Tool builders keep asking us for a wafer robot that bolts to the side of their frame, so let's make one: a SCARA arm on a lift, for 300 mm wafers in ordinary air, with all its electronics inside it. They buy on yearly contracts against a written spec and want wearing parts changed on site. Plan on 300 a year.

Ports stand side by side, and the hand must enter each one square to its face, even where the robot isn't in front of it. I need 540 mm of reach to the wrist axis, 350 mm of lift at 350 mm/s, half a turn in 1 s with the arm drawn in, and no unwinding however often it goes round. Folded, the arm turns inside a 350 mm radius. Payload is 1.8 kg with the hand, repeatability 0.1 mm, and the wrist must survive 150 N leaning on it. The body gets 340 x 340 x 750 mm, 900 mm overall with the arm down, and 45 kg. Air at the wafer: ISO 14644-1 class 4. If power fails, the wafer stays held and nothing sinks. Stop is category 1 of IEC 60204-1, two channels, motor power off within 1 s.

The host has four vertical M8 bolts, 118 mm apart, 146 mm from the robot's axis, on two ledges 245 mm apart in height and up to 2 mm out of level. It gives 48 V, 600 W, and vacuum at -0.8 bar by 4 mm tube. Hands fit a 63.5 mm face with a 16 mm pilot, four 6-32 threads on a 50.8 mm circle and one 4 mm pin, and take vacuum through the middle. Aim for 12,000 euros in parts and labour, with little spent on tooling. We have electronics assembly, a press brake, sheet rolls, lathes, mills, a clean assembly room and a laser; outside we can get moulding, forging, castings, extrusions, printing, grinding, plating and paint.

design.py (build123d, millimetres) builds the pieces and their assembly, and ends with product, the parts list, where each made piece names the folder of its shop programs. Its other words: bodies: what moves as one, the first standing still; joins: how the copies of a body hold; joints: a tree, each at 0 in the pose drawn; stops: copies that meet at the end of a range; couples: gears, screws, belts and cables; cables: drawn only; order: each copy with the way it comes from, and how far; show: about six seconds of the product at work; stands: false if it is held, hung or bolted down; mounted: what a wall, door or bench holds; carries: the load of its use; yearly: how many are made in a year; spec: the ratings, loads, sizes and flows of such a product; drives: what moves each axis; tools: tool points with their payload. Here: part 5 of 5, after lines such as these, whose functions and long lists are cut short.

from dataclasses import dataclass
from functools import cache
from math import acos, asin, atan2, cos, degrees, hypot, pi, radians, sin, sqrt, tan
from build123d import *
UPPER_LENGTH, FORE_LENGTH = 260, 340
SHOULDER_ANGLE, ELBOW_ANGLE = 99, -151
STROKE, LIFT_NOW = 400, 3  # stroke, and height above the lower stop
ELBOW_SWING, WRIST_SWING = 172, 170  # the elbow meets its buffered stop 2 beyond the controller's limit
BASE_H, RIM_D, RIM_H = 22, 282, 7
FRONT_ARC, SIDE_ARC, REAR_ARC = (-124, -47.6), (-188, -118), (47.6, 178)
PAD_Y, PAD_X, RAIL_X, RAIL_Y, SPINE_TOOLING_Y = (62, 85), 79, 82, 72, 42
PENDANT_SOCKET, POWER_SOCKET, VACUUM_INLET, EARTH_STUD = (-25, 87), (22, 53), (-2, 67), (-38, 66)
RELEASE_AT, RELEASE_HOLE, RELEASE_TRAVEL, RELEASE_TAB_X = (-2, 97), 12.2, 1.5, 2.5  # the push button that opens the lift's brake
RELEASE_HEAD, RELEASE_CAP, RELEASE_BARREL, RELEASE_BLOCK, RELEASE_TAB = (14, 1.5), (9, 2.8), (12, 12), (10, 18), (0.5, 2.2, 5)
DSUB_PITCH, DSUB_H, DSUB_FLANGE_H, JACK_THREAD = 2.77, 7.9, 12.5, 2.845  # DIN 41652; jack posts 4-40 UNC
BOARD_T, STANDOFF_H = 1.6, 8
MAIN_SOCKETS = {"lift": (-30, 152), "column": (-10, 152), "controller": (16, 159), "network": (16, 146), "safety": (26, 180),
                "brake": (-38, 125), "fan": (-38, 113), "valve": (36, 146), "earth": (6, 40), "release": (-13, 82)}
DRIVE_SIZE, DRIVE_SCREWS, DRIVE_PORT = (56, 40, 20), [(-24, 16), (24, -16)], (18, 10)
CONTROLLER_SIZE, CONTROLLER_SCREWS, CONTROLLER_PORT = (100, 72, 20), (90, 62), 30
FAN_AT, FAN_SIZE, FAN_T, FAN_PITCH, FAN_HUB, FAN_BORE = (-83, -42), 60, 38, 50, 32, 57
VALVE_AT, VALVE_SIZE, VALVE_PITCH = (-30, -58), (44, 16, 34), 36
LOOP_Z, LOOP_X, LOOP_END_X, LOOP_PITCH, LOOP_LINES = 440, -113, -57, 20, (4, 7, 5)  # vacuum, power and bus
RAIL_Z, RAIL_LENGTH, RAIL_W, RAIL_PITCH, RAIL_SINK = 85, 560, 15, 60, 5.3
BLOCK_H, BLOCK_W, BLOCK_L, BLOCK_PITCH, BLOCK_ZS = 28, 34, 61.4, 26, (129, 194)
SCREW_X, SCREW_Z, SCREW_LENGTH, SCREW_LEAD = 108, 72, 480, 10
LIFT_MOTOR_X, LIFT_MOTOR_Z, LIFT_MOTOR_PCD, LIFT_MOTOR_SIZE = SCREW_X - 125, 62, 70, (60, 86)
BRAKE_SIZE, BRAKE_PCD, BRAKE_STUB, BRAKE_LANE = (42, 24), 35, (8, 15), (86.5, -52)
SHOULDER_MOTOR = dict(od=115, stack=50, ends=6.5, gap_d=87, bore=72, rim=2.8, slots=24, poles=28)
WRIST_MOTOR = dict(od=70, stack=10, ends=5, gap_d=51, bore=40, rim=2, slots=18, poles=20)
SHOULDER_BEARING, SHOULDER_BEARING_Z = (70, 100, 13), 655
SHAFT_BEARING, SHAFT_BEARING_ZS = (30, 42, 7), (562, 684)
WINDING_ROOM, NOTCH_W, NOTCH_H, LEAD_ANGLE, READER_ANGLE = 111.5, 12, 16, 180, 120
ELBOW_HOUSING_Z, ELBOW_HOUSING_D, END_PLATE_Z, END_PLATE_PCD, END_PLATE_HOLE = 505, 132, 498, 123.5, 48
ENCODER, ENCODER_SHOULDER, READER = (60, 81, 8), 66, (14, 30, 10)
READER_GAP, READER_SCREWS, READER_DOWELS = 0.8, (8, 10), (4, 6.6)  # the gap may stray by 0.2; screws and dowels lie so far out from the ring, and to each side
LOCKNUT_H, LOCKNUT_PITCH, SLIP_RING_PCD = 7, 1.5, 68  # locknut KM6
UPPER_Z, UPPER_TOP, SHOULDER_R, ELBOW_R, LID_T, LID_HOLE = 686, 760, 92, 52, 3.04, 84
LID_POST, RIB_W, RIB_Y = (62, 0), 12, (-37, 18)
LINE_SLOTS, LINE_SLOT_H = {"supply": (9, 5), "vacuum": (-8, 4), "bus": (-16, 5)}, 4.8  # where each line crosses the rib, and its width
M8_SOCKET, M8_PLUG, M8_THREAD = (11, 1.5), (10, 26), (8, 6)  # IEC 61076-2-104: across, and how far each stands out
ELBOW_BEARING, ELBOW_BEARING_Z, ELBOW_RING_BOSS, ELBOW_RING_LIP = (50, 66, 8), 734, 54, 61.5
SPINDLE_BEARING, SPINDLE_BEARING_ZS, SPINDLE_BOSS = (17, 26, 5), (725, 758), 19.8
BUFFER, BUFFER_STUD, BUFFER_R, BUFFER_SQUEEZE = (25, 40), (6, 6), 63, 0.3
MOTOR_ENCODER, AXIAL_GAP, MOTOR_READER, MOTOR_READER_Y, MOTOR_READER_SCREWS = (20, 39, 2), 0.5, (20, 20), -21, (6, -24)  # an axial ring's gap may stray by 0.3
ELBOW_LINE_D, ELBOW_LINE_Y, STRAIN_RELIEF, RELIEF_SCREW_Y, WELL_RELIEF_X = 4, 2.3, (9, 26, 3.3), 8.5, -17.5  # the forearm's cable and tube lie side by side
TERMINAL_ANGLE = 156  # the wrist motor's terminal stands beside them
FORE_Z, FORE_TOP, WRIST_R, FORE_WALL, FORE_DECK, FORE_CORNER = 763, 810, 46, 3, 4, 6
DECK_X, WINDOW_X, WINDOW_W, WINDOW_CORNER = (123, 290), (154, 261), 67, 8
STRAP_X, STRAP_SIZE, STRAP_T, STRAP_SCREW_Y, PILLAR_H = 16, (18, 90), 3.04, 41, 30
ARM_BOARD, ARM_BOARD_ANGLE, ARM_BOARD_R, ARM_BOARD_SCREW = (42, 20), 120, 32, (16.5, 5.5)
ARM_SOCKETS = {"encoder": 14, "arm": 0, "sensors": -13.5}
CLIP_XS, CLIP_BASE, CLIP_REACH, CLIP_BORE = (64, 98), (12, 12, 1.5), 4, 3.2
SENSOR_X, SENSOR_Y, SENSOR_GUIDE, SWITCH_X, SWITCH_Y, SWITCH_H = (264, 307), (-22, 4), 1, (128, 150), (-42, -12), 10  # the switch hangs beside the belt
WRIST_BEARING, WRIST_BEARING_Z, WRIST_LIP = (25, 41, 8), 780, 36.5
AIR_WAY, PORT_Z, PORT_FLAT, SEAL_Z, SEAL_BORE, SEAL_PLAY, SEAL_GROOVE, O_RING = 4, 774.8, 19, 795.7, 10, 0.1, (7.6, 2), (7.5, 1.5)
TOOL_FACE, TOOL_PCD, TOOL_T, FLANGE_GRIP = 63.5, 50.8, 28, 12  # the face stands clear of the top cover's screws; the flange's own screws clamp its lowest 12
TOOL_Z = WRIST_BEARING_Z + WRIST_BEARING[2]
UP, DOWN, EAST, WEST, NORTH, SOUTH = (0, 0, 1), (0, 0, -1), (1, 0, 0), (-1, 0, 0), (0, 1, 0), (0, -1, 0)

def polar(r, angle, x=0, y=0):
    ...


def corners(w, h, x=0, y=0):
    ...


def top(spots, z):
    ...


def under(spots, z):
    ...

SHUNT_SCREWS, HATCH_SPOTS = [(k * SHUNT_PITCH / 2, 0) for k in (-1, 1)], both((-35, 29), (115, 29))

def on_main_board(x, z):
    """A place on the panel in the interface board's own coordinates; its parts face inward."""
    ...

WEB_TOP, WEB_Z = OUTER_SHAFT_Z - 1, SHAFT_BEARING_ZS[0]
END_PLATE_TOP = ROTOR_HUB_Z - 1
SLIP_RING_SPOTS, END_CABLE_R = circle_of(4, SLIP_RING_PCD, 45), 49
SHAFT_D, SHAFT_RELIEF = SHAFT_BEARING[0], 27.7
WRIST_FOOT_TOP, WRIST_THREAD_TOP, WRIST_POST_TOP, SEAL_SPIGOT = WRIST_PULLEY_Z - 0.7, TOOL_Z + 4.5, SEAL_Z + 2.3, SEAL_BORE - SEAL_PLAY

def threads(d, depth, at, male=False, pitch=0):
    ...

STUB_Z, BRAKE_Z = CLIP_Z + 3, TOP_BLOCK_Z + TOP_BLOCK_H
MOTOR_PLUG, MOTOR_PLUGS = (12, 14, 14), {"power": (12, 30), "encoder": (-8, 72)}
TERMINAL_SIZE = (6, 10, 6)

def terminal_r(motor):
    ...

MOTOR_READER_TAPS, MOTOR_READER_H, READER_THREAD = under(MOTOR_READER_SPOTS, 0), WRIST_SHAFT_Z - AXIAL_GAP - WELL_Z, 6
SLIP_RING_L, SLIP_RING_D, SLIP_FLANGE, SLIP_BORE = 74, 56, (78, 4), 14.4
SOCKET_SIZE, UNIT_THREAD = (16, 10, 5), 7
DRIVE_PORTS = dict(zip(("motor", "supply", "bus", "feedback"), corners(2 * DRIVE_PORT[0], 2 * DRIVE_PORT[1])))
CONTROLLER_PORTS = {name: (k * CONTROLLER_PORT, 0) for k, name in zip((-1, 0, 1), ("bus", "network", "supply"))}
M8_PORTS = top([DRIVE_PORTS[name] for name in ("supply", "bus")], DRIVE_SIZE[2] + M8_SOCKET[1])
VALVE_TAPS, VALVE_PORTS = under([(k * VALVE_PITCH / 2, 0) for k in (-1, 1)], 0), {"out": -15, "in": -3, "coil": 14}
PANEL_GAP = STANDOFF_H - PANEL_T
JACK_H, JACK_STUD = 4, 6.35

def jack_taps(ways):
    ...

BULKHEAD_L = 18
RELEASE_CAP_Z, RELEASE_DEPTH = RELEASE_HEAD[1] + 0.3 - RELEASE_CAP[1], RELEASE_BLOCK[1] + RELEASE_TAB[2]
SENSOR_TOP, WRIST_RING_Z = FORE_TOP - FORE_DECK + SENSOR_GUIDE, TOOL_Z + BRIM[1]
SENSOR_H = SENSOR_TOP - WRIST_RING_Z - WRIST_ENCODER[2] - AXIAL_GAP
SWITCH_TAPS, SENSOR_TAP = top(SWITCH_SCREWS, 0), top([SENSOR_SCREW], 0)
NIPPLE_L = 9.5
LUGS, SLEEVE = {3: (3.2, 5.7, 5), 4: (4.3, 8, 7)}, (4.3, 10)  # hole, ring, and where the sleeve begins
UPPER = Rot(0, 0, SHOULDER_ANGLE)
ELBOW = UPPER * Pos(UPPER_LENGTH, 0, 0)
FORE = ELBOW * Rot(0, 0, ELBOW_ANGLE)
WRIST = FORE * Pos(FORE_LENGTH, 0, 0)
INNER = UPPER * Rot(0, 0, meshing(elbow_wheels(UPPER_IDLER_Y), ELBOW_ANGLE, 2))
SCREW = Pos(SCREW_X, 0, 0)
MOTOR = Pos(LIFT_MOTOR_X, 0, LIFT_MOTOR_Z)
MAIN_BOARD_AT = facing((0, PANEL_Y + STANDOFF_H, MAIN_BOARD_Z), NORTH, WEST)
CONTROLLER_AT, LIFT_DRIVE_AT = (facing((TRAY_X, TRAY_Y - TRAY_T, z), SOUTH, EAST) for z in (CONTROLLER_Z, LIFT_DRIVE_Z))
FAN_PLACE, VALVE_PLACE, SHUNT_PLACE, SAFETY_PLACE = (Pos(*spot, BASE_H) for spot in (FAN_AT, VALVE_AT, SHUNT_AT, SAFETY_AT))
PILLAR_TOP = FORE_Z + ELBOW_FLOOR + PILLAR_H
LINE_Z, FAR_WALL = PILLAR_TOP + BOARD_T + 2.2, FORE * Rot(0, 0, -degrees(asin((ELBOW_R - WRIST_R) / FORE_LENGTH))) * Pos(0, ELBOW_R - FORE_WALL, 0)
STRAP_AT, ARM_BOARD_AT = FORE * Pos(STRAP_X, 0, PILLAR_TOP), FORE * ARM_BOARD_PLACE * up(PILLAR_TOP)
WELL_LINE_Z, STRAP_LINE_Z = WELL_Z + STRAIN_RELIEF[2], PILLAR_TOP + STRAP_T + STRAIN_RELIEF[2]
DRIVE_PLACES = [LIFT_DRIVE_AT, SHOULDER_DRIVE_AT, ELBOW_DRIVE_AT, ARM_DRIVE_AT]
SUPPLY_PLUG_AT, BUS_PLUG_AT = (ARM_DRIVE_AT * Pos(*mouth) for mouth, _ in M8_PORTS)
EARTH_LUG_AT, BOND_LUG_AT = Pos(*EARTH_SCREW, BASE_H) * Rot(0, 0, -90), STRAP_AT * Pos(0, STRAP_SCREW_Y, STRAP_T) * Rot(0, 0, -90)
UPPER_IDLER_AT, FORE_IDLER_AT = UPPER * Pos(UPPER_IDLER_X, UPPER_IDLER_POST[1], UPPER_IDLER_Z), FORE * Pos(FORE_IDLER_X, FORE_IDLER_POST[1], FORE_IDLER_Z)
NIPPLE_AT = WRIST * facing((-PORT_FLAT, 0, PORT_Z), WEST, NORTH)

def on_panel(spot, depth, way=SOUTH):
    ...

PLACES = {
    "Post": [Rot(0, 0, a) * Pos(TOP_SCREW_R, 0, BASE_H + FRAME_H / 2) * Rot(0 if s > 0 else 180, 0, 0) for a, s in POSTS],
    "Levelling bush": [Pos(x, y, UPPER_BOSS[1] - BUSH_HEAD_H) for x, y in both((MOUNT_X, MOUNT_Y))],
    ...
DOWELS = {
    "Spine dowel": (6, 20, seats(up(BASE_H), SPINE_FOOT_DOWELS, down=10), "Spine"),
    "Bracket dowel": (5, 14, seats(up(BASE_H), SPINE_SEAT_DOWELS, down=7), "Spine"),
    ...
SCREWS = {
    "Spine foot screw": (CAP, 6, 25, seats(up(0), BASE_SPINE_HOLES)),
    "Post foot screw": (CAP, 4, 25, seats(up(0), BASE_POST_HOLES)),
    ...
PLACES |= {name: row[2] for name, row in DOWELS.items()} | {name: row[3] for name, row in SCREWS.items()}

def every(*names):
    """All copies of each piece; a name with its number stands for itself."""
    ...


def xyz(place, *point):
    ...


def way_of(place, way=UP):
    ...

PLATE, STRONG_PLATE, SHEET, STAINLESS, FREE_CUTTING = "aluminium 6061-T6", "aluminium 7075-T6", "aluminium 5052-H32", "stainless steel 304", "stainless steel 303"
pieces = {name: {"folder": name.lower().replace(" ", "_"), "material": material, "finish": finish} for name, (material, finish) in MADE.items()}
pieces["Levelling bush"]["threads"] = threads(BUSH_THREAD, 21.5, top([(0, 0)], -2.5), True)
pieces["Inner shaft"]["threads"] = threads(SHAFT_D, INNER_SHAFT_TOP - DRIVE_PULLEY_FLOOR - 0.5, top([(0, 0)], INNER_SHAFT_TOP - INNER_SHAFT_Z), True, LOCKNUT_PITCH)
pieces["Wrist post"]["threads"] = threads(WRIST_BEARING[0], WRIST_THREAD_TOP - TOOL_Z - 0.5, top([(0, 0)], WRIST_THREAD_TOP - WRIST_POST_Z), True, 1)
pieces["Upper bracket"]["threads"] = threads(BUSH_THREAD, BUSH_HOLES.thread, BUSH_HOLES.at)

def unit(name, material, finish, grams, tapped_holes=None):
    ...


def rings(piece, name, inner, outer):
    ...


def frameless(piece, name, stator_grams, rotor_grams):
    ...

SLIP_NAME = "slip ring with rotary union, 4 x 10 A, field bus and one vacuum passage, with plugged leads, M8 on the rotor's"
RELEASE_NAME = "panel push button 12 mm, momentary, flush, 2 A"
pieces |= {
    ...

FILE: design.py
    "Bumper": unit("stop buffer 12 x 20 with M4 stud, 90 Shore A", "polyurethane rubber", "black rubber", 5, threads(4, 8, top([(0, 0)], 0), True)),
    "Elbow buffer": unit("stop buffer 25 x 40 with M6 stud, 80 Shore A, 25 J at 17", "polyurethane rubber", "black rubber", 27, threads(*BUFFER_STUD, top([(0, 0)], 0), True)),
    **rings("Shoulder bearing", "crossed roller bearing 70 x 100 x 13, split outer ring, 27.7 kN", 150, 200),
    **rings("Shaft bearing", "deep groove ball bearing 6806, 30 x 42 x 7", 13, 12),
    "Wave spring": unit("wave spring washer for bearings of 42, 36.5 x 41.5 x 0.4, 3.5 free, 90 N at 2", "spring steel", "blackened spring steel", 1) | {"flexible": True},
    **rings("Elbow bearing", "four-point contact ball bearing 50 x 66 x 8, sealed, 5 kN", 38, 38),
    **rings("Wrist bearing", "four-point contact ball bearing 25 x 41 x 8, sealed, 2.9 kN", 20, 22),
    **rings("Upper idler", "deep groove ball bearing 63004, 20 x 42 x 16, sealed", 40, 46), **rings("Fore idler", "double row ball bearing 3904, 20 x 37 x 13, sealed", 24, 28),
    "Idler shim": unit("shim ring 20 x 28 x 2, steel, DIN 988", "steel strip, cold rolled", "steel", 4.7),
    **rings("Spindle bearing", "deep groove ball bearing 6803, 17 x 26 x 5", 4, 4),
    **frameless("Shoulder", "frameless servo motor kit 115 x 50, 48 V 16 A, 8.2 N m, with Hall sensors and terminal block", 1472, 683),
    **frameless("Elbow", "frameless servo motor kit 115 x 25, 48 V 15 A, 4.3 N m, with Hall sensors and terminal block", 924, 367),
    **frameless("Wrist", "frameless servo motor kit 70 x 10, 48 V 7.2 A, 0.75 N m, with Hall sensors and terminal block", 195, 72),
    "Encoder ring": unit("absolute encoder ring 81, bore 60, 20 bit", "stainless steel", "blackened steel", 140),
    "Motor encoder ring": unit("absolute encoder ring, axial, 39, bore 20, 19 bit", "stainless steel", "blackened steel", 13),
    "Motor reader": unit("absolute encoder reader for an axial ring of 39, gap 0.2 to 0.8, BiSS-C, 5 V 0.1 A", "aluminium", "black paint", 8, threads(3, READER_THREAD, MOTOR_READER_TAPS)),
    "Wrist encoder ring": unit("absolute encoder ring, axial, 80, bore 63.5, 20 bit", "stainless steel", "blackened steel", 28),
    "Wrist reader": unit("absolute encoder reader for an axial ring of 80, gap 0.2 to 0.8, BiSS-C, 5 V 0.1 A", "pbt", "#24483c plastic", 12, threads(3, READER_THREAD, SENSOR_TAP)),
    "Encoder reader": unit("absolute encoder reader, gap 0.6 to 1, BiSS-C, 5 V 0.1 A", "aluminium", "black paint", 12),
    "Key": unit("parallel key DIN6885 A 4 x 4 x 20, steel C45", "steel C45", "bright steel", 2.4),
    "Locknut": unit("bearing locknut KM6, M30 x 1.5, self-locking", "steel", "blackened steel", 43, threads(SHAFT_D, LOCKNUT_H, under([(0, 0)], 0), pitch=LOCKNUT_PITCH)),
    "Wrist nut": unit("hex lock nut M25x1, 30 across flats, 4 high", "stainless steel", "stainless steel", 9, threads(WRIST_BEARING[0], 4, under([(0, 0)], 0), pitch=1)),
    "Slip ring": unit(SLIP_NAME, "aluminium", "black paint", 380), "Slip ring rotor": unit(SLIP_NAME, "stainless steel", "stainless steel", 90),
    "Servo drive": unit("servo drive 48 V, 20 A, 45 A peak, field bus, two absolute encoder inputs, with dynamic brake", "aluminium", "#24344a paint", 75, threads(3, UNIT_THREAD, under(DRIVE_SCREWS, 0))),
    "Wrist drive": unit("servo drive 48 V, 10 A, 25 A peak, field bus, two absolute encoder inputs, with dynamic brake and M8 sockets", "aluminium", "#24344a paint", 75,
                        threads(3, UNIT_THREAD, under(DRIVE_SCREWS, 0)) + threads(M8_THREAD[0], M8_THREAD[1] + 1, M8_PORTS, pitch=1)),
    **{name: unit(f"moulded plug M8, straight, 4 poles, {coding}-coded, 60 V 4 A", "brass and polyurethane", "black plastic", 5, threads(*M8_THREAD, top([(0, 0)], 0), True, 1))
       for name, coding in (("Supply plug", "A"), ("Bus plug", "D"))},
    "Controller": unit("motion controller for four axes, 24 V 8 W, Ethernet and field bus", "aluminium", "#24344a paint", 210, threads(3, UNIT_THREAD, under(corners(*CONTROLLER_SCREWS), 0))),
    "Shunt regulator": unit("shunt regulator with brake resistor, cuts in at 54 V, 50 W, 600 W peak", "aluminium", "#24344a paint", 90, threads(3, UNIT_THREAD, under(SHUNT_SCREWS, 0))),
    "Safety relay": unit("safety relay unit 24 V 3 W, two channels, cross-fault check, monitored reset, one instant and two 0.5 s delayed outputs", "aluminium", "#d8b21c paint", 90, threads(3, UNIT_THREAD, under(SHUNT_SCREWS, 0))),
    "Fan": unit("cooling fan 60 x 38 mm, 24 V 9.6 W, 25 l/s, 300 Pa", "pbt, glass-filled", "black plastic", 125),
    "Vacuum valve": unit("solenoid valve 3/2 for vacuum, normally open, 24 V 1 W, push-in ports for 4 mm tube", "aluminium", "light grey plastic", 45, threads(3, UNIT_THREAD, VALVE_TAPS)),
    "Vacuum switch": unit("vacuum switch 24 V, 0 to -100 kPa, with through ports for 4 mm tube", "pbt", "black plastic", 22, threads(3, UNIT_THREAD, SWITCH_TAPS)),
    "Wrist seal": {"bought": "ORING {}x{}".format(*O_RING), "material": "FKM rubber"},
    "Vacuum nipple": unit("barb fitting M3 with gasket, for 4 mm tube", "brass", "nickel", 0.7, threads(3, 3, top([(0, 0)], 0), True)),
    "Earth lug": unit("insulated ring lug M4 for 1.5 mm2", "copper", "tin", 0.6), "Bond lug": unit("insulated ring lug M3 for 0.5 mm2", "copper", "tin", 0.5),
    "Cable clip": unit("self-adhesive cable clip 12 x 12 for 3 mm cable", "pa66", "white plastic", 0.4),
    "Pillar": unit("male-female hexagon standoff M3 x 30 + 5, 5.5 across flats, brass", "brass", "nickel", 6.6, threads(3, 5, top([(0, 0)], 0), True) + threads(3, 6, top([(0, 0)], PILLAR_H))),
    "Board standoff": {"bought": "STANDOFF M3x8"}, "Earth stud": {"bought": "STUD M4x12"}, "Earth washer": {"bought": "ISO7089 M4"}, "Earth nut": {"bought": "ISO4032 M4"},  # standoffs and stud of the hardened grade, for stainless sheet
    "IO socket": unit("D-sub socket, 15 ways, upright, for boards", "steel", "nickel", 8, threads(JACK_THREAD, PANEL_GAP, jack_taps(15))),
    "Stop socket": unit("D-sub socket, 9 ways, upright, for boards", "steel", "nickel", 6, threads(JACK_THREAD, PANEL_GAP, jack_taps(9))),
    "Jack post": unit("D-sub jack post 4-40 UNC, 4.75 across flats, 4 high", "brass", "nickel", 0.8, threads(JACK_THREAD, JACK_STUD, top([(0, 0)], 0), True)),
    "Network socket": unit("RJ45 socket, shielded, upright, for boards", "brass", "nickel", 4),
    "Power inlet": unit("plug header 3 poles, 7.62 pitch, 48 V 16 A", "pa66", "light grey plastic", 3),
    "Vacuum inlet": unit("push-in bulkhead union M8x0.75, 4 mm tube", "brass", "nickel", 11, threads(8, BULKHEAD_L, top([(0, 0)], 0), True, 0.75)),
    "Brake release": unit(RELEASE_NAME, STAINLESS, "stainless steel", 5, threads(*RELEASE_BARREL, top([(0, 0)], 0), True, 0.75)), "Brake release button": unit(RELEASE_NAME, STAINLESS, "stainless steel", 0.8),
    "Brake release nut": unit("hex lock nut M12x0.75, 14 across flats, 3 high", "brass", "nickel", 1.1, threads(RELEASE_BARREL[0], 3, under([(0, 0)], 0), pitch=0.75)),
    "Vacuum inlet nut": unit("hex lock nut M8x0.75, 11 across flats, 2.5 high", "brass", "nickel", 1.2, threads(8, 2.5, under([(0, 0)], 0), pitch=0.75)),
    **{name: {"bought": f"ISO2338 {d}x{length}"} for name, (d, length, *_) in DOWELS.items()},
    **{name: {"bought": f"{standard} M{d}x{length}", "finish": "stainless steel"} for name, (standard, d, length, _) in SCREWS.items()},
}

# The belts run round, and are listed with the link that they lie in, as is the stop collar, which turns only when it is struck
BODIES = {
    "frame": every("Base plate"),
    "release button": every("Brake release button"),
    "ball screw": every("Ball screw", "Thrust inner ring", "Thrust nut", "Top bearing inner ring", "Circlip", "Screw pulley", "Screw pulley set screw", "Brake disc"),
    "lift motor shaft": every("Lift motor shaft", "Motor pulley", "Motor pulley set screw"),
    "column": every("Carriage", "Rail block", "Block screw", "Ball nut", "Ball nut screw", "Foot dowel", "Column foot", "Column foot screw", "Foot clamp", "Foot clamp screw", "Servo drive-2", "Servo drive-3", "Foot drive screw",
                    "Drive plate", "Drive plate screw", "Column", "Lower column screw", "Upper column screw", "Shoulder housing", "Shoulder stator", "Shoulder bearing outer ring", "Shoulder clamp ring", "Shoulder clamp screw",
                    "Elbow housing", "Housing screw", "Elbow stator", "Shaft bearing outer ring-1", "Encoder reader-1", "Encoder reader-2", "Shoulder reader screw", "Elbow reader screw",
                    "End plate", "End plate screw", "Slip ring", "Slip ring screw", "Column dowel", "Shoulder reader dowel", "Elbow reader dowel"),
    "upper link": every("Upper link", "Outer shaft", "Shoulder rotor", "Encoder ring-1", "Shoulder bearing inner ring", "Shoulder hub", "Hub screw", "Shaft bearing outer ring-2", "Link dowel", "Link screw",
                        "Wrist drive", "Supply plug", "Bus plug", "Wrist drive screw", "Elbow post", "Elbow post screw", "Wrist stator", "Spindle bearing outer ring", "Elbow bearing inner ring", "Inner clamp ring",
                        "Inner clamp screw", "Upper eccentric", "Upper idler inner ring", "Idler shim-1", "Upper idler screw", "Elbow belt", "Lid", "Lid screw",
                        "Wave spring", "Slip ring rotor", "Shoulder guide", "Line bridge", "Bridge screw", "Elbow guide", "Motor reader", "Motor reader screw",
                        "Stop collar", "Elbow buffer", "Strain relief-1", "Strain relief-2", "Well relief screw"),
    "inner shaft": every("Inner shaft", "Rotor hub", "Elbow rotor", "Encoder ring-2", "Key", "Locknut", "Shaft bearing inner ring", "Bearing spacer", "Drive pulley"),
    "upper idler": every("Upper idler outer ring"),
    "forearm": every("Forearm", "Elbow pulley", "Elbow bearing outer ring", "Outer clamp ring", "Outer clamp screw", "Forearm dowel", "Forearm screw", "Belly cover", "Belly screw", "Striker dowel",
                     "Elbow flange", "Elbow flange screw", "Top cover", "Top cover screw", "Strain relief-3", "Strain relief-4", "Strap relief screw", "Strap screw",
                     "Wrist reader screw", "Fore eccentric", "Fore idler inner ring", "Idler shim-2", "Fore idler screw", "Wrist belt", "Pillar", "Pillar screw", "Cable strap", "Forearm board", "Vacuum switch",
                     "Bond lug", "Cable clip", "Wrist reader", "Deck screw", "Wrist post", "Wrist post screw", "Wrist bearing inner ring", "Wrist nut", "Vacuum nipple", "Wrist seal"),
    "wrist shaft": every("Wrist shaft", "Wrist rotor", "Spindle bearing inner ring", "Spindle spacer", "Spindle wave spring", "Spindle pulley", "Spindle clamp screw", "Spindle circlip", "Motor encoder ring"),
    "fore idler": every("Fore idler outer ring"),
    "wrist": every("Wrist pulley", "Wrist bearing outer ring", "Wrist flange", "Flange screw", "Wrist encoder ring"),
}

# Dowels are tight in one piece and slide in the other; the base and the brackets take theirs in a hole and a slot. Stators, rotors, encoder rings and the rotor hub are bonded with retaining compound.
JOINS = [[copy, f"{host}-1", "press"] for name, (*_, host) in DOWELS.items() for copy in every(name)]
JOINS += [[copy, "Connector panel-1", "press"] for copy in every("Board standoff", "Earth stud")] + [["Elbow guide-1", "Upper link-1", "press"]]
JOINS += [[copy, "Forearm-1", "glue"] for copy in every("Cable clip")] + [["Spindle pulley-1", "Wrist shaft-1", "clamp"]]
JOINS += [[copy, "Interface board-1", "solder"] for copy in every("IO socket", "Stop socket", "Network socket", "Power inlet")]
JOINS += [[*every(*pair), "glue"] for pair in (("Shoulder stator", "Shoulder housing"), ("Shoulder rotor", "Outer shaft"), ("Encoder ring-1", "Outer shaft"), ("Elbow stator", "Elbow housing"),
                                               ("Elbow rotor", "Rotor hub"), ("Encoder ring-2", "Rotor hub"), ("Wrist stator", "Elbow post"), ("Wrist rotor", "Wrist shaft"),
                                               ("Motor encoder ring", "Wrist shaft"), ("Wrist encoder ring", "Wrist flange"), ("Rotor hub", "Inner shaft"))]


def hinge(name, on, moves, place, z, **more):
    return {"name": name, "type": "hinge", "on": on, "moves": moves, "at": xyz(place, 0, 0, z), "axis": UP, **more}


JOINTS = [
    {"name": "lift", "type": "slide", "on": "frame", "moves": "column", "at": [RAIL_X - RAIL_W, 0, sum(BLOCK_ZS) / 2], "axis": UP, "range": [-LIFT_NOW, STROKE - LIFT_NOW]},
    hinge("shoulder", "column", "upper link", UPPER, SHOULDER_BEARING_Z),
    # The elbow's stops keep the lines in it from being wound up. No line passes the wrist, so only the controller bounds it
    hinge("elbow", "upper link", "forearm", ELBOW, ELBOW_BEARING_Z, range=[-ELBOW_SWING - ELBOW_ANGLE, ELBOW_SWING - ELBOW_ANGLE]),
    hinge("wrist", "forearm", "wrist", WRIST, WRIST_BEARING_Z, range=[-WRIST_SWING, WRIST_SWING]),
    hinge("ball screw", "frame", "ball screw", SCREW, SCREW_Z),
    hinge("lift motor", "frame", "lift motor shaft", MOTOR, 0),
    # The elbow's stator and its reader are in the column, and the wrist's in the upper link. Their rotors are counted from the link that carries their belt
    hinge("elbow motor", "upper link", "inner shaft", UPPER, SHAFT_BEARING_ZS[1]),
    hinge("wrist motor", "forearm", "wrist shaft", ELBOW, SPINDLE_BEARING_ZS[1]),
    hinge("upper idler", "upper link", "upper idler", UPPER_IDLER_AT, 0),
    hinge("fore idler", "forearm", "fore idler", FORE_IDLER_AT, 0),
    {"name": "brake release", "type": "slide", "on": "frame", "moves": "release button", "at": xyz(on_panel(RELEASE_AT, 0), 0, 0, RELEASE_HEAD[1]), "axis": NORTH, "range": [0, RELEASE_TRAVEL]},
]
COUPLES = [
    {"follows": "ball screw", "drive": "lift", "ratio": -360 / SCREW_LEAD, "between": ["Ball screw-1", "Ball nut-1"], "unit": True},
    {"follows": "lift motor", "drive": "ball screw", "between": ["Motor pulley-1", "Screw pulley-1"], "belt": "Lift belt-1"},
    {"follows": "elbow motor", "drive": "elbow", "between": ["Drive pulley-1", "Elbow pulley-1"], "belt": "Elbow belt-1"},
    {"follows": "wrist motor", "drive": "wrist", "between": ["Spindle pulley-1", "Wrist pulley-1"], "belt": "Wrist belt-1"},
    {"follows": "upper idler", "drive": "elbow", "between": ["Upper idler outer ring-1", "Elbow pulley-1"], "belt": "Elbow belt-1", "crossed": True},
    {"follows": "fore idler", "drive": "wrist", "between": ["Fore idler outer ring-1", "Wrist pulley-1"], "belt": "Wrist belt-1", "crossed": True},
]
DRIVES = [
    {"joint": "lift", "by": ["Lift motor-1", "Lift motor shaft-1"], "rated": 360, "peak": 1080, "speed": 400, "brake": True},
    {"joint": "shoulder", "by": ["Shoulder stator-1", "Shoulder rotor-1"], "rated": 8.2, "peak": 23, "speed": 360},
    {"joint": "elbow", "by": ["Elbow stator-1", "Elbow rotor-1"], "rated": 4.3, "peak": 12, "speed": 650, "with": "shoulder"},
    {"joint": "wrist", "by": ["Wrist stator-1", "Wrist rotor-1"], "rated": 1.5, "peak": 4.2, "speed": 540, "with": "elbow"},
]


# ---- Order of assembly

def put(names, way=None, travel=40):
    names = [names] if isinstance(names, str) else names
    step = {"put": [copy for name in names for copy in ([name] if name[0] == "@" else every(name))]}
    return step | ({"from": list(way), "travel": travel} if way else {})


def drive_in(*names):
    """Screws and dowels go in along their own axes, those that point alike in one step."""
    steps = []
    for name in names:
        alike = {}
        for copy, at in zip(every(name), PLACES[name]):
            alike.setdefault(tuple(way_of(at)), []).append(copy)
        steps += [put(group_, way, (SCREWS[name][2] if name in SCREWS else DOWELS[name][1]) + 20) for way, group_ in alike.items()]
    return steps


def group(name, *steps):
    return {"group": name, "steps": list(steps)}


def pair(name, k=1):
    return [f"{name} inner ring-{k}", f"{name} outer ring-{k}"]


def laid(belt_name):
    # An endless belt is slipped over its pulleys while it is slack, not wound
    return {"put": every(belt_name), "in_place": "wound"}


# In service: the carriage stands on its prop while the motor plate slides in and the lift belt comes out through the base, and the drives of the column
# drop out on their plate. For the elbow belt, the top cover, the lid, the forearm, the elbow's flange and the idler come off, and the belt lifts out; the post and its motor stay.
# The wrist belt comes out of the open forearm once the top cover, the strap, the wrist's reader and its flange are off and the lines there are unplugged.
ORDER = [
    group("spine", put("Spine"), *drive_in("Spine dowel", "Bracket dowel"), put(["Upper bracket", "Lower bracket"], EAST), *drive_in("Bracket bolt"), put("Levelling bush", UP), *drive_in("Bush set screw"),
          put("Rail", WEST), *drive_in("Rail screw"), put("Rail block", UP, 600)),
    group("lift motor", put("Motor plate"), put(["Lift motor", "Lift motor shaft"], UP), *drive_in("Lift motor screw"), put("Motor pulley", DOWN), *drive_in("Motor pulley set screw")),
    group("lift bracket", put("Lift bracket"), put(pair("Thrust", 1), DOWN, 60), put(pair("Thrust", 2), DOWN, 60), put("Bearing cap", DOWN), *drive_in("Bearing cap screw"), put(["Bumper-1", "Bumper-2"], UP),
          put("@lift motor", UP, 60), put("Motor plate washer", UP), *drive_in("Motor plate screw")),  # tightened once the belt is on, with the carriage run up
    group("screw pulley", put("Screw pulley"), *drive_in("Screw pulley set screw")),  # left loose here, and tightened on the flats through the open end of the belt's tunnel
    group("top block", put("Top block"), put(["Bumper-3", "Bumper-4"], DOWN)),
    # The ball nut's screws are left loose here. They are tightened with the carriage run right up, where the top bearing centres the nut, and then the lift bracket's with it run down
    group("lift", put(["Ball screw", "Ball nut"]), put("Carriage", UP, 500), *drive_in("Ball nut screw", "Foot dowel"), put("@lift bracket", DOWN, 80), put("Thrust nut", DOWN), put("@screw pulley", DOWN),
          laid("Lift belt"), put(pair("Top bearing"), UP), put("Circlip", UP, 30), put("@top block", UP, 60), put(["Screw brake", "Brake disc"], UP), *drive_in("Brake screw")),
    group("interface board", put("Interface board"), put(["IO socket", "Stop socket", "Network socket", "Power inlet"], SOUTH, 20)),
    group("connector panel", put("Connector panel"), put(["Board standoff", "Vacuum inlet"], SOUTH), put(["Earth stud", "Vacuum inlet nut"], NORTH), put("Earth washer", SOUTH), put("Earth nut", SOUTH),
          put(["Brake release", "Brake release button"], SOUTH), put("Brake release nut", NORTH), put("@interface board", NORTH), *drive_in("Board screw"), put("Jack post", SOUTH)),
    group("tray", put("Electronics tray"), put(["Controller", "Servo drive-1"], SOUTH), *drive_in("Tray unit screw")),
    group("drive plate", put("Drive plate"), put(["Servo drive-2", "Servo drive-3"], UP), *drive_in("Foot drive screw")),
    group("outer shaft", put("Outer shaft"), put("Shoulder rotor", DOWN, 80), put("Encoder ring-1", DOWN)),
    group("rotor hub", put("Rotor hub"), put("Elbow rotor", DOWN, 60), put("Encoder ring-2", DOWN)),
    group("inner shaft", put("Inner shaft"), put("Key-1", way_of(INNER, EAST), 10), put("@rotor hub", UP, 240)),
    group("elbow housing", put("Elbow housing"), put(pair("Shaft bearing", 1), DOWN, 80), put("Elbow stator", DOWN, 80), *drive_in("Shoulder reader dowel"), put("Encoder reader-1", UP), *drive_in("Shoulder reader screw")),
    group("end plate", put("End plate"), *drive_in("Elbow reader dowel"), put("Encoder reader-2", UP), *drive_in("Elbow reader screw")),
    group("rotary drive", put("Shoulder housing"), put("Shoulder stator", DOWN, 100), put(pair("Shoulder bearing"), UP), put("Shoulder clamp ring", UP), *drive_in("Shoulder clamp screw"),
          put("@outer shaft", DOWN, 120), put("Shoulder hub", UP), *drive_in("Hub screw", "Link dowel"), put("@elbow housing", DOWN), *drive_in("Housing screw"),
          put("@inner shaft", DOWN, 240), put("Bearing spacer", UP, 170), put("Wave spring", UP, 60), put(pair("Shaft bearing", 2), UP, 60), put("Key-2", way_of(INNER, EAST), 10),
          put("@end plate", DOWN), *drive_in("End plate screw"), put(["Slip ring", "Slip ring rotor"], DOWN), *drive_in("Slip ring screw")),
    group("column", put("Column"), *drive_in("Column dowel"), put("Column foot", DOWN), *drive_in("Lower column screw"), put("Foot clamp", DOWN), *drive_in("Foot clamp screw")),
    group("loop post", put("Post-3"), put("Loop clamp", EAST), *drive_in("Loop clamp screw")),
    group("wrist shaft", put("Wrist shaft"), put("Wrist rotor", DOWN), put("Motor encoder ring", DOWN)),
    group("elbow pulley", put("Elbow pulley"), put(pair("Elbow bearing"), DOWN), put("Outer clamp ring", DOWN), *drive_in("Striker dowel", "Outer clamp screw", "Forearm dowel")),
    group("stop collar", put("Stop collar"), *[put(copy, way_of(at)) for copy, at in zip(every("Elbow buffer"), PLACES["Elbow buffer"])]),
    # The spindle pulley is pressed down on its spring while the circlip goes in, and clamped once it has risen against it
    group("elbow", put("Elbow post"), put("Wrist stator", DOWN), put(pair("Spindle bearing", 1), DOWN), put(pair("Spindle bearing", 2), UP), put("@wrist shaft", DOWN, 110), put("@stop collar", UP, 100), put("@elbow pulley", UP, 80),
          put("Inner clamp ring", UP, 60), *drive_in("Inner clamp screw"), put("Spindle spacer", UP), put("Spindle wave spring", UP), put("Spindle pulley", UP), put("Spindle circlip", UP, 20), *drive_in("Spindle clamp screw")),
    group("upper idler", put("Upper eccentric"), put(pair("Upper idler"), DOWN), put("Idler shim-1", DOWN)),
    group("fore idler", put("Fore eccentric"), put(pair("Fore idler"), DOWN), put("Idler shim-2", DOWN)),
    group("wrist pulley", put("Wrist pulley"), put(pair("Wrist bearing"), UP)),
    group("wrist flange", put("Wrist flange"), put("Wrist encoder ring", UP)),
    group("wrist", put("Wrist post"), put("Vacuum nipple", way_of(NIPPLE_AT)), put("@wrist pulley", UP), put("Wrist nut", UP), put("Wrist seal", UP)),
    # The forearm's cable and tube are threaded up the elbow guide and gripped in the well before the elbow goes on; the cable's contacts are clicked into their plug in the forearm
    group("upper link", put("Upper link"), put("Wrist drive", UP, 80), put(["Elbow guide", "Motor reader"], UP, 80), *drive_in("Wrist drive screw", "Motor reader screw"),
          put("Strain relief-1", UP, 120), put("Strain relief-2", UP, 120), *drive_in("Well relief screw"), put("@elbow", UP, 120), *drive_in("Elbow post screw")),
    group("forearm", put("Forearm"), put("Cable clip", UP), put("@wrist", UP, 60), *drive_in("Wrist post screw"), put("Vacuum switch", DOWN, 60), *drive_in("Deck screw"), put("Belly cover", DOWN), *drive_in("Belly screw")),

    put("Base plate"), put("@spine", UP), *drive_in("Spine foot screw"),
    put("@lift", WEST, 280), *drive_in("Block screw", "Top block screw", "Lift bracket screw"), put("Belt cover", DOWN), *drive_in("Belt cover screw"),
    put(["Fan", "Vacuum valve", "Shunt regulator"], UP, 200), put(["Earth lug", "Safety relay"], SOUTH, 120), *drive_in("Fan screw", "Valve screw", "Shunt screw", "Safety relay screw", "Earth screw"),
    put("@tray", NORTH, 100), *drive_in("Tray screw"), put("@connector panel", SOUTH, 100), *drive_in("Panel screw"),
    # The rotary drive's leads hang through the column's foot, and are plugged into the drives before their plate goes up
    put("@column", UP, 500), *drive_in("Column foot screw"), put("@rotary drive", UP, 280), *drive_in("Upper column screw"),
    {"put": ["@drive plate"], "path": [[0, 0, -45], [-200, 0, 0]]}, *drive_in("Drive plate screw"),
    put(["Post-1", "Post-2", "Post-4"], UP, 720), put("@loop post", WEST), *drive_in("Post foot screw"), put("Top plate", UP, 100), *drive_in("Spine top screw", "Top plate screw"),
    put("@upper link", UP, 60), *drive_in("Link screw"), put("Drive pulley", UP, 80), put("Locknut", UP, 60),
    put("Elbow belt", UP, 70), put("Elbow flange", UP, 60), *drive_in("Elbow flange screw"), put("@upper idler", UP), *drive_in("Upper idler screw"),
    put("Shoulder guide", UP, 280), put("Line bridge", UP), *drive_in("Bridge screw"), put(["Supply plug", "Bus plug"], UP, 60), put("Lid", UP, 70), *drive_in("Lid screw"),
    put("@forearm", UP, 60), *drive_in("Forearm screw"), laid("Wrist belt"), put("@fore idler", UP), *drive_in("Fore idler screw"),
    put("@wrist flange", UP), *drive_in("Flange screw"), {"put": every("Wrist reader"), "path": [way_of(FORE, (-52, 0, 0)), [0, 0, 30]]}, *drive_in("Wrist reader screw"),
    put("Pillar", UP, 60), put(["Cable strap", "Forearm board"], UP), put("Bond lug", UP), *drive_in("Strap screw", "Pillar screw"), put("Strain relief-3", UP), put("Strain relief-4", UP), *drive_in("Strap relief screw"),
    put("Top cover", UP), *drive_in("Top cover screw"),
    put("Front panel", SOUTH), put("Rear shell", (*polar(1, sum(REAR_ARC) / 2), 0), 100), put("Side shell", (*polar(1, sum(SIDE_ARC) / 2), 0)), *drive_in("Seam screw", "Lap screw"),
]



def station(reach, heading, height, seconds):
    elbow = -acos((reach ** 2 - UPPER_LENGTH ** 2 - FORE_LENGTH ** 2) / (2 * UPPER_LENGTH * FORE_LENGTH))
    shoulder = heading - degrees(atan2(FORE_LENGTH * sin(elbow), UPPER_LENGTH + FORE_LENGTH * cos(elbow)))
    move = {"lift": height, "shoulder": shoulder - SHOULDER_ANGLE, "elbow": degrees(elbow) - ELBOW_ANGLE, "wrist": heading - shoulder - degrees(elbow)}
    return {"move": {joint: round(value, 1) for joint, value in move.items()}, "seconds": seconds}


SHOW = [station(170, -90, 60, 0.8), station(380, -90, 60, 0.4), station(560, -90, 60, 0.4), station(560, -90, 75, 0.3), station(380, -90, 75, 0.4), station(170, -90, 75, 0.4),
        station(170, -180, 330, 1.1), station(380, -180, 330, 0.4), station(560, -180, 330, 0.4), station(560, -180, 315, 0.3), station(380, -180, 315, 0.4), station(170, -180, 315, 0.4)]


# Rail        Source                                        Volts   Amps
# Supply      host tool, by the power inlet and fuse F1     48      12.5 (600 W)
# Motor bus   supply, through stop relays K1 and K2         48      10.8 (520 W), to which the controller caps it; the shunt regulator holds it under 54 V while the axes brake
#   lift      motor bus, by fuse F2 (6.3 A)                 48      4
#   column    motor bus, by fuse F3 (8 A)                   48      6
#   arm       motor bus, by fuse F4 (4 A) and the slip ring 48      1.5
# Logic       step-down converter behind fuse F5 (2 A)      24      2.5; it gives up to 3.5, so a short behind either limiter leaves it up
#   I/O       logic, by the limiter U2 (0.5 A)              24      0.4, on pins 9 and 10 of both I/O sockets
#   arm       logic, by the limiter U3 (0.5 A)              24      0.2, for the wrist drive and the forearm, whose contacts bear 1
# Brake       logic, or pin 4 of the stop socket by F6      24      0.3; a diode in each feed
# Sensors     each drive, and the forearm board              5      0.1 an encoder
# Earth       third pole of the inlet, and the panel's stud         to the base by its own screw, and to the forearm's lug
# Each supply cable, and the slip ring, has motor bus, logic, return and earth; the column's has cores of their own for the arm's bus and the arm's logic.
# Load                           Driver or input                     Cable
# Lift motor, 6 A, 18 peak       lift drive                          lift motor
# Screw brake, 24 V 0.3 A        brake switch on the interface board brake
# Brake release button           across that switch                  brake release
# Lift encoder                   lift drive                          lift encoder
# Shoulder motor, 16 A, 44 peak  shoulder drive                      shoulder motor
# Elbow motor, 15 A, 42 peak     elbow drive                         elbow motor
# Their ring encoders            the same drives                     shoulder encoder, elbow encoder
# Wrist motor, 7.2 A, 20 peak    wrist drive                         wrist motor
# Its encoder, for commutation   wrist drive, first encoder input    wrist motor encoder
# Wrist joint's encoder          second input, by the forearm board  wrist encoder, forearm
# Vacuum switch                  wrist drive's input, likewise       switch
# Vacuum valve, 24 V 1 W         valve switch, set by the controller valve; unpowered, it keeps the vacuum on the hand
# Fan, 24 V 0.4 A                logic rail                          fan; it draws 15 l/s, against the 8.7 that the falling column displaces
# Stop and reset of the host     safety relay, by the stop socket    safety relay
# Stop: the safety relay latches off and tells the controller at once, which ramps all axes down in 0.3 s. After 0.5 s each of its two channels
# drops its own relay and the brake, while logic and vacuum stay on. A drive without its bus or its logic shorts its motor's windings.
# Start: the reset button counts only once the controller has seen K1 open. With K1 shut it sees that the bus stays dead, charges it through K3, and shuts K2.
# The controller drops the brake when the column's weight leaves the lift motor, as it does if the belt breaks.
# Release: the brake is open for as long as the button on the panel is held, whatever the stop and the controller say; with the supply dead, 24 V on pins 4 and 5 of the stop socket feed it.
# The column then sinks slowly on the motor's shorted windings, and 240 N lift it. At each start the controller tries the brake against the motor, and so finds a button that sticks.
# The drives step the bus down, so the bus carries the motors' power and only their own short cables the phase current.
# Every encoder is absolute over its joint's range, so no axis moves to find its home; the motors' Hall sensors are not used.
# Each line ends in a keyed plug or a push-in fitting. Between its two strain reliefs the forearm cable is loose PTFE strands, gripped with 2 of slack; they are drawn as one line

BEND = 3.2  # radius, in diameters
POWER, SIGNAL, BUS, TUBE, EARTH = "black rubber", "#6d7a84 plastic", "#2f6b4f plastic", "#cfb4ae plastic", "#5d8a3a plastic"


def on(body, place, *points):
    return [(body, (place * Pos(*point)).position) for point in points]


def fixed(*points):
    return on("frame", Location(), *points)


def riding(*points):
    return on("column", Location(), *points)


def cable(d, finish, *legs):
    """A line from corner to corner, each corner rounded."""
    route = [corner for leg in legs for corner in leg]
    ways = [(b[1] - a[1]).normalized() for a, b in zip(route, route[1:])]
    through = [(*route[0], ways[0])]
    for (body, at), before, after in zip(route[1:], ways, ways[1:]):
        reach = BEND * d * tan(radians(before.get_angle(after)) / 2)
        through += [(body, at - before * reach, before), (body, at + after * reach, after)]
    through.append((*route[-1], ways[-1]))
    kept = [a for a, b in zip(through, through[1:]) if (a[1] - b[1]).length > 1] + through[-1:]
    return {"d": d, "finish": finish, "through": [[body, [round(v, 2) for v in at], [round(v, 4) for v in way]] for body, at, way in kept]}


def port(body, place, spot, height, clear, shift=0):
    """A socket's mouth, and the first corner in front of it."""
    return on(body, place, (spot[0] + shift, spot[1], height), (spot[0] + shift, spot[1], height + clear))


def board(name, clear, shift=0):
    return port("frame", MAIN_BOARD_AT, on_main_board(*MAIN_SOCKETS[name]), BOARD_T, clear, shift)


def drive(k, name, clear, shift=0):
    return port(("frame", "column", "column", "upper link")[k], DRIVE_PLACES[k], DRIVE_PORTS[name], DRIVE_SIZE[2] + SOCKET_SIZE[2], clear, shift)


def controller(name, clear):
    return port("frame", CONTROLLER_AT, CONTROLLER_PORTS[name], CONTROLLER_SIZE[2] + SOCKET_SIZE[2], clear)


def valve(name, clear):
    return port("frame", VALVE_PLACE, (VALVE_PORTS[name], 0), VALVE_SIZE[2], clear)


def motor_plug(name, way, clear):
    x, z = MOTOR_PLUGS[name]
    mouth = Vector(x, (LIFT_MOTOR_SIZE[0] + MOTOR_PLUG[1]) / 2, z) + Vector(*[w * size / 2 for w, size in zip(way, MOTOR_PLUG)])
    return on("frame", MOTOR, tuple(mouth), tuple(mouth + Vector(way) * clear))


def arm_socket(name, clear, rise=0):
    return on("forearm", ARM_BOARD_AT, *[(ARM_SOCKETS[name], -ARM_BOARD[1] / 2 + y, BOARD_T + 2.2 + z) for y, z in ((3, 0), (-clear, rise))])


def line_plug(place):
    """From the height of the rib's slots down into a plug of the wrist drive."""
    return on("upper link", place, (0, 0, RIB_LINE_Z - place.position.Z), (0, 0, M8_PLUG[1]))


LOOP_BOTTOM = 150


def rolling_loop(k, rise_y, crest, end_z):
    """Up beside the post, down through the clamp, round and up through the foot's clamp."""
    y = k * LOOP_PITCH
    return fixed((LOOP_X, rise_y, 235), (LOOP_X, rise_y, crest), (LOOP_X, y, crest), (LOOP_X, y, LOOP_BOTTOM)) + riding((LOOP_END_X, y, LOOP_BOTTOM), (LOOP_END_X, y, end_z))


def in_column(r, angle, *heights):
    return riding(*[(*polar(r, angle), z) for z in heights])


def up_the_shaft(x, y, line):
    """From the slip ring up the shoulder guide, over the bridge and through the line's slot in the rib."""
    return on("upper link", UPPER, (x, y, END_PLATE_Z - 2), (x, y, RIB_LINE_Z), *[(LID_POST[0] + s * RIB_W, LINE_SLOTS[line][0], RIB_LINE_Z) for s in (-1, 1)])


def through_the_elbow(side_, drop_z):
    """Down behind the wrist drive, through the strain relief in the well, and up the elbow guide, twisting with the forearm, to the height of the one on the strap."""
    y, fifth = side_ * ELBOW_LINE_Y, (STRAP_LINE_Z - WELL_LINE_Z) / 5
    return (along_upper((DROP_X, y, drop_z), (DROP_X, y, WELL_LINE_Z)) + on("upper link", ELBOW, (GUIDE_LEAD, y, WELL_LINE_Z), (GUIDE_LEAD, y, WELL_LINE_Z + fifth))
            + on("upper link", ELBOW * Rot(0, 0, ELBOW_ANGLE / 3), (0, y, WELL_LINE_Z + 2 * fifth)) + on("forearm", FORE * Rot(0, 0, -ELBOW_ANGLE / 3), (0, y, STRAP_LINE_Z - 2 * fifth))
            + along_fore((-GUIDE_LEAD, y, STRAP_LINE_Z - fifth), (-GUIDE_LEAD, y, STRAP_LINE_Z)))


def lug_end(body, place, size, clear):
    return on(body, place, *[(LUGS[size][2] + SLEEVE[1] + more, 0, SLEEVE[0] / 2) for more in (clear, 0)])


def along_upper(*points):
    return on("upper link", UPPER, *points)


def along_fore(*points):
    return on("forearm", FORE, *points)


LIFT, SHOULDER_DRIVE, ELBOW_DRIVE, WRIST_DRIVE = range(4)

SLIP_RING_Z, RIB_LINE_Z = END_PLATE_Z - SLIP_RING_L, UPPER_TOP - LID_T - LINE_SLOT_H / 2
SENSOR_Z, SWITCH_Z, BRAKE_LEAD_Z = SENSOR_TOP - SENSOR_H / 2, FORE_TOP - FORE_DECK - 3, BRAKE_Z + BRAKE_SIZE[1] / 2
DROP_X, GUIDE_LEAD, MOTOR_LEAD_Z, OVER_STRAP_Z = 174, 1.2, 699.5, PILLAR_TOP + STRAP_T + 2.2
SWITCH_PORT_Y, SWITCH_LEAD_Y, SERVICE_LOOP_Y = -26, -35, -28.3
TERMINAL_X, TERMINAL_Y = polar(terminal_r(WRIST_MOTOR) + TERMINAL_SIZE[0] / 2, TERMINAL_ANGLE, UPPER_LENGTH)
CABLES = [
    cable(6, POWER, board("lift", 24), fixed((-34, -45, 196), (-36, 35, 196)), drive(LIFT, "supply", 26, 4)[::-1]),  # lift supply
    cable(5, POWER, drive(LIFT, "supply", 22, -4), port("frame", SHUNT_PLACE, (0, 0), DRIVE_SIZE[2] + SOCKET_SIZE[2], 70)[::-1]),  # shunt regulator
    cable(3, EARTH, board("earth", 16), lug_end("frame", EARTH_LUG_AT, 4, 7)),  # earth
    cable(6, POWER, board("controller", 40), fixed((10, -45, 196), (10, 56, 196)), controller("supply", 22.7)[::-1]),  # controller supply and I/O
    cable(5, BUS, board("network", 34), fixed((-70, -55, 118), (-70, 45, 105)), controller("network", 27)[::-1]),  # network
    cable(3, POWER, board("brake", 30), fixed((-38, -85, 80), (20, -76, 66), (*BRAKE_LANE, 66), (*BRAKE_LANE, BRAKE_LEAD_Z), (BRAKE_LANE[0], BRAKE_LANE[0] - SCREW_X, BRAKE_LEAD_Z),
                                              (*polar(BRAKE_SIZE[0] / 2, 225, SCREW_X), BRAKE_LEAD_Z))),  # brake
    *[cable(1.5, POWER, port("frame", on_panel(RELEASE_AT, 0, NORTH), (s * RELEASE_TAB_X, 0), RELEASE_DEPTH, 8), board("release", 21.4, -s)[::-1]) for s in (1, -1)],  # brake release
    cable(5, SIGNAL, board("safety", 27), fixed((26, -88, 105)), port("frame", SAFETY_PLACE, (0, 0), DRIVE_SIZE[2] + SOCKET_SIZE[2], 26)[::-1]),  # safety relay
    cable(2.5, POWER, board("fan", 20), fixed((-70, -86, 80), (-70, -86, BASE_H + 8), (-70, FAN_AT[1] - FAN_SIZE / 2, BASE_H + 8))),  # fan
    cable(3, POWER, board("valve", 12), fixed((10, -88, 105)), valve("coil", 28)[::-1]),  # valve
    cable(5, BUS, controller("bus", 20), drive(LIFT, "bus", 20, -4)[::-1]),  # field bus
    cable(6, POWER, drive(LIFT, "motor", 41.7), motor_plug("power", UP, 20)[:1]),  # lift motor
    cable(4, SIGNAL, drive(LIFT, "feedback", 9), motor_plug("encoder", NORTH, 9)[::-1]),  # lift encoder
    cable(4, TUBE, port("frame", on_panel(VACUUM_INLET, 0, NORTH), (0, 0), BULKHEAD_L, 18), fixed((-6, -85, 98)), valve("in", 40)[::-1]),  # vacuum to the valve

    cable(4, TUBE, valve("out", 30), fixed((-100, -48, 135)), rolling_loop(-1, -48, 475, 300), riding((-12, -8, 380), (-12, -8, SLIP_RING_Z))),  # vacuum to the column
    cable(7, POWER, board("column", 48), fixed((-95, -70, 184)), rolling_loop(0, -62, 500, 300), drive(SHOULDER_DRIVE, "supply", 50, 4)[::-1]),  # column supply
    cable(5, BUS, drive(LIFT, "bus", 20, 4), fixed((-100, 56, 190)), rolling_loop(1, 55, 480, 245), riding((LOOP_END_X - 7, 21, 282)), drive(SHOULDER_DRIVE, "bus", 32, 4)[::-1]),  # column bus

    cable(6, POWER, drive(SHOULDER_DRIVE, "supply", 70, -5), drive(ELBOW_DRIVE, "supply", 70, -4)[::-1]),  # elbow supply
    cable(5, BUS, drive(SHOULDER_DRIVE, "bus", 18, -4), riding((-47, -12, 268)), drive(ELBOW_DRIVE, "bus", 18, -4)[::-1]),  # elbow bus
    cable(6, POWER, drive(SHOULDER_DRIVE, "motor", 90), in_column(72.6, LEAD_ANGLE, 440, 579.7), in_column(terminal_r(SHOULDER_MOTOR) + 3, LEAD_ANGLE, 579.7)),  # shoulder motor
    cable(4, SIGNAL, drive(SHOULDER_DRIVE, "feedback", 120), in_column(72, READER_ANGLE, 450, WEB_TOP + 5), in_column(ENCODER[1] / 2 + READER_GAP + READER[0], READER_ANGLE, WEB_TOP + 5)),  # shoulder encoder
    cable(6, POWER, drive(ELBOW_DRIVE, "motor", 40), in_column(END_CABLE_R, LEAD_ANGLE, 355, END_PLATE_TOP + 4.5)),  # elbow motor
    cable(4, SIGNAL, drive(ELBOW_DRIVE, "feedback", 40), in_column(END_CABLE_R, READER_ANGLE, 360, END_PLATE_TOP)),  # elbow encoder
    cable(5, POWER, drive(ELBOW_DRIVE, "supply", 95, 4), riding((12, -10, 385), (12, -10, SLIP_RING_Z))),  # slip ring supply
    cable(5, BUS, drive(ELBOW_DRIVE, "bus", 40, 4), riding((0, 14, 400), (0, 14, SLIP_RING_Z))),  # slip ring bus

    cable(5, POWER, up_the_shaft(-0.5, 3, "supply"), line_plug(SUPPLY_PLUG_AT)),  # wrist supply
    cable(5, BUS, up_the_shaft(-0.5, -3, "bus"), line_plug(BUS_PLUG_AT)),  # wrist bus
    cable(4, POWER, drive(WRIST_DRIVE, "motor", 14), along_upper((DROP_X, TERMINAL_Y, 730), (DROP_X, TERMINAL_Y, MOTOR_LEAD_Z), (TERMINAL_X, TERMINAL_Y, MOTOR_LEAD_Z))),  # wrist motor
    cable(3, SIGNAL, drive(WRIST_DRIVE, "feedback", 12, 4), along_upper((DROP_X, -16, 728), (DROP_X, -16, MOTOR_LEAD_Z), (UPPER_LENGTH - MOTOR_READER[0] / 2, -16, MOTOR_LEAD_Z))),  # wrist motor encoder
    cable(ELBOW_LINE_D, SIGNAL, drive(WRIST_DRIVE, "feedback", 24, -4), through_the_elbow(-1, 740),
          along_fore((35, -ELBOW_LINE_Y, STRAP_LINE_Z), (35, SERVICE_LOOP_Y, STRAP_LINE_Z), (-26, SERVICE_LOOP_Y, STRAP_LINE_Z)), arm_socket("arm", 12.5)[::-1]),  # forearm
    cable(ELBOW_LINE_D, TUBE, up_the_shaft(3.5, 0, "vacuum"), along_upper((110, -4, RIB_LINE_Z), (145, ELBOW_LINE_Y, RIB_LINE_Z)), through_the_elbow(1, RIB_LINE_Z),
          along_fore((50, ELBOW_LINE_Y, STRAP_LINE_Z), (112, SWITCH_PORT_Y, SWITCH_Z), (SWITCH_X[0], SWITCH_PORT_Y, SWITCH_Z))),  # vacuum to the switch

    cable(3, POWER, arm_socket("encoder", 9, 1.4), along_fore((32, 18, OVER_STRAP_Z)), on("forearm", FAR_WALL, *[(x, -CLIP_REACH, LINE_Z) for x in (CLIP_XS[0] - 14, DECK_X[0])]),
          along_fore((165, 20, LINE_Z), (205, 6, 778), (248, -10, SENSOR_Z), (SENSOR_X[0], -10, SENSOR_Z))),  # wrist encoder
    cable(3, SIGNAL, arm_socket("sensors", 3), along_fore((-22, SWITCH_LEAD_Y, OVER_STRAP_Z), (60, SWITCH_LEAD_Y, OVER_STRAP_Z), (SWITCH_X[0], SWITCH_LEAD_Y, SWITCH_Z))),  # switch
    cable(1.5, EARTH, arm_socket("arm", 0)[:1], along_fore((-5, 20, LINE_Z + 4), (6, 20, LINE_Z + 4)), lug_end("forearm", BOND_LUG_AT, 3, 5)),  # the forearm cable's earth core
    cable(4, TUBE, along_fore((SWITCH_X[1], SWITCH_PORT_Y, SWITCH_Z), (165, SWITCH_PORT_Y, SWITCH_Z), (200, 8, SWITCH_Z), (250, 8, SWITCH_Z), (285, 0, PORT_Z), (FORE_LENGTH - PORT_FLAT - NIPPLE_L, 0, PORT_Z))),  # vacuum to the wrist
]


product = {
    "name": "Wafer handling SCARA robot",
    "yearly": 300,
    "pieces": pieces,
    "bodies": BODIES,
    "joins": JOINS,
    "joints": JOINTS,
    "stops": [{"joint": "lift", "at": -LIFT_NOW, "between": ["Carriage-1", "Bumper-1"]}, {"joint": "lift", "at": STROKE - LIFT_NOW, "between": ["Carriage-1", "Bumper-3"]},
              *[{"joint": "elbow", "at": s * ELBOW_SWING - ELBOW_ANGLE, "between": ["Outer clamp ring-1", "Stop collar-1"]} for s in (-1, 1)]],
    "couples": COUPLES,
    "drives": DRIVES,
    "tools": [{"on": "Wrist flange-1", "at": xyz(WRIST, 0, 0, TOOL_Z + TOOL_T), "payload_kg": 1.8}],
    "cables": CABLES,
    "order": ORDER,
    "show": SHOW,
    "stands": False,
    "mounted": ["Upper bracket-1", "Lower bracket-1"],
    "carries": [{"on": ["Wrist flange-1"], "newtons": 18}],
    "spec": {
        "grams": 36000,
        "volts": 48,
        "watts": 600,
        "loads": [{"on": "Wrist flange-1", "newtons": 150, "way": DOWN}],  # a hand that leans on the wrist
        "flows": [{"of": "air", "bar": -0.8, "in": xyz(NIPPLE_AT, 0, 0, NIPPLE_L - 3), "out": xyz(WRIST, 0, 0, WRIST_POST_TOP - 2), "bore": 1.2}],
    },
}
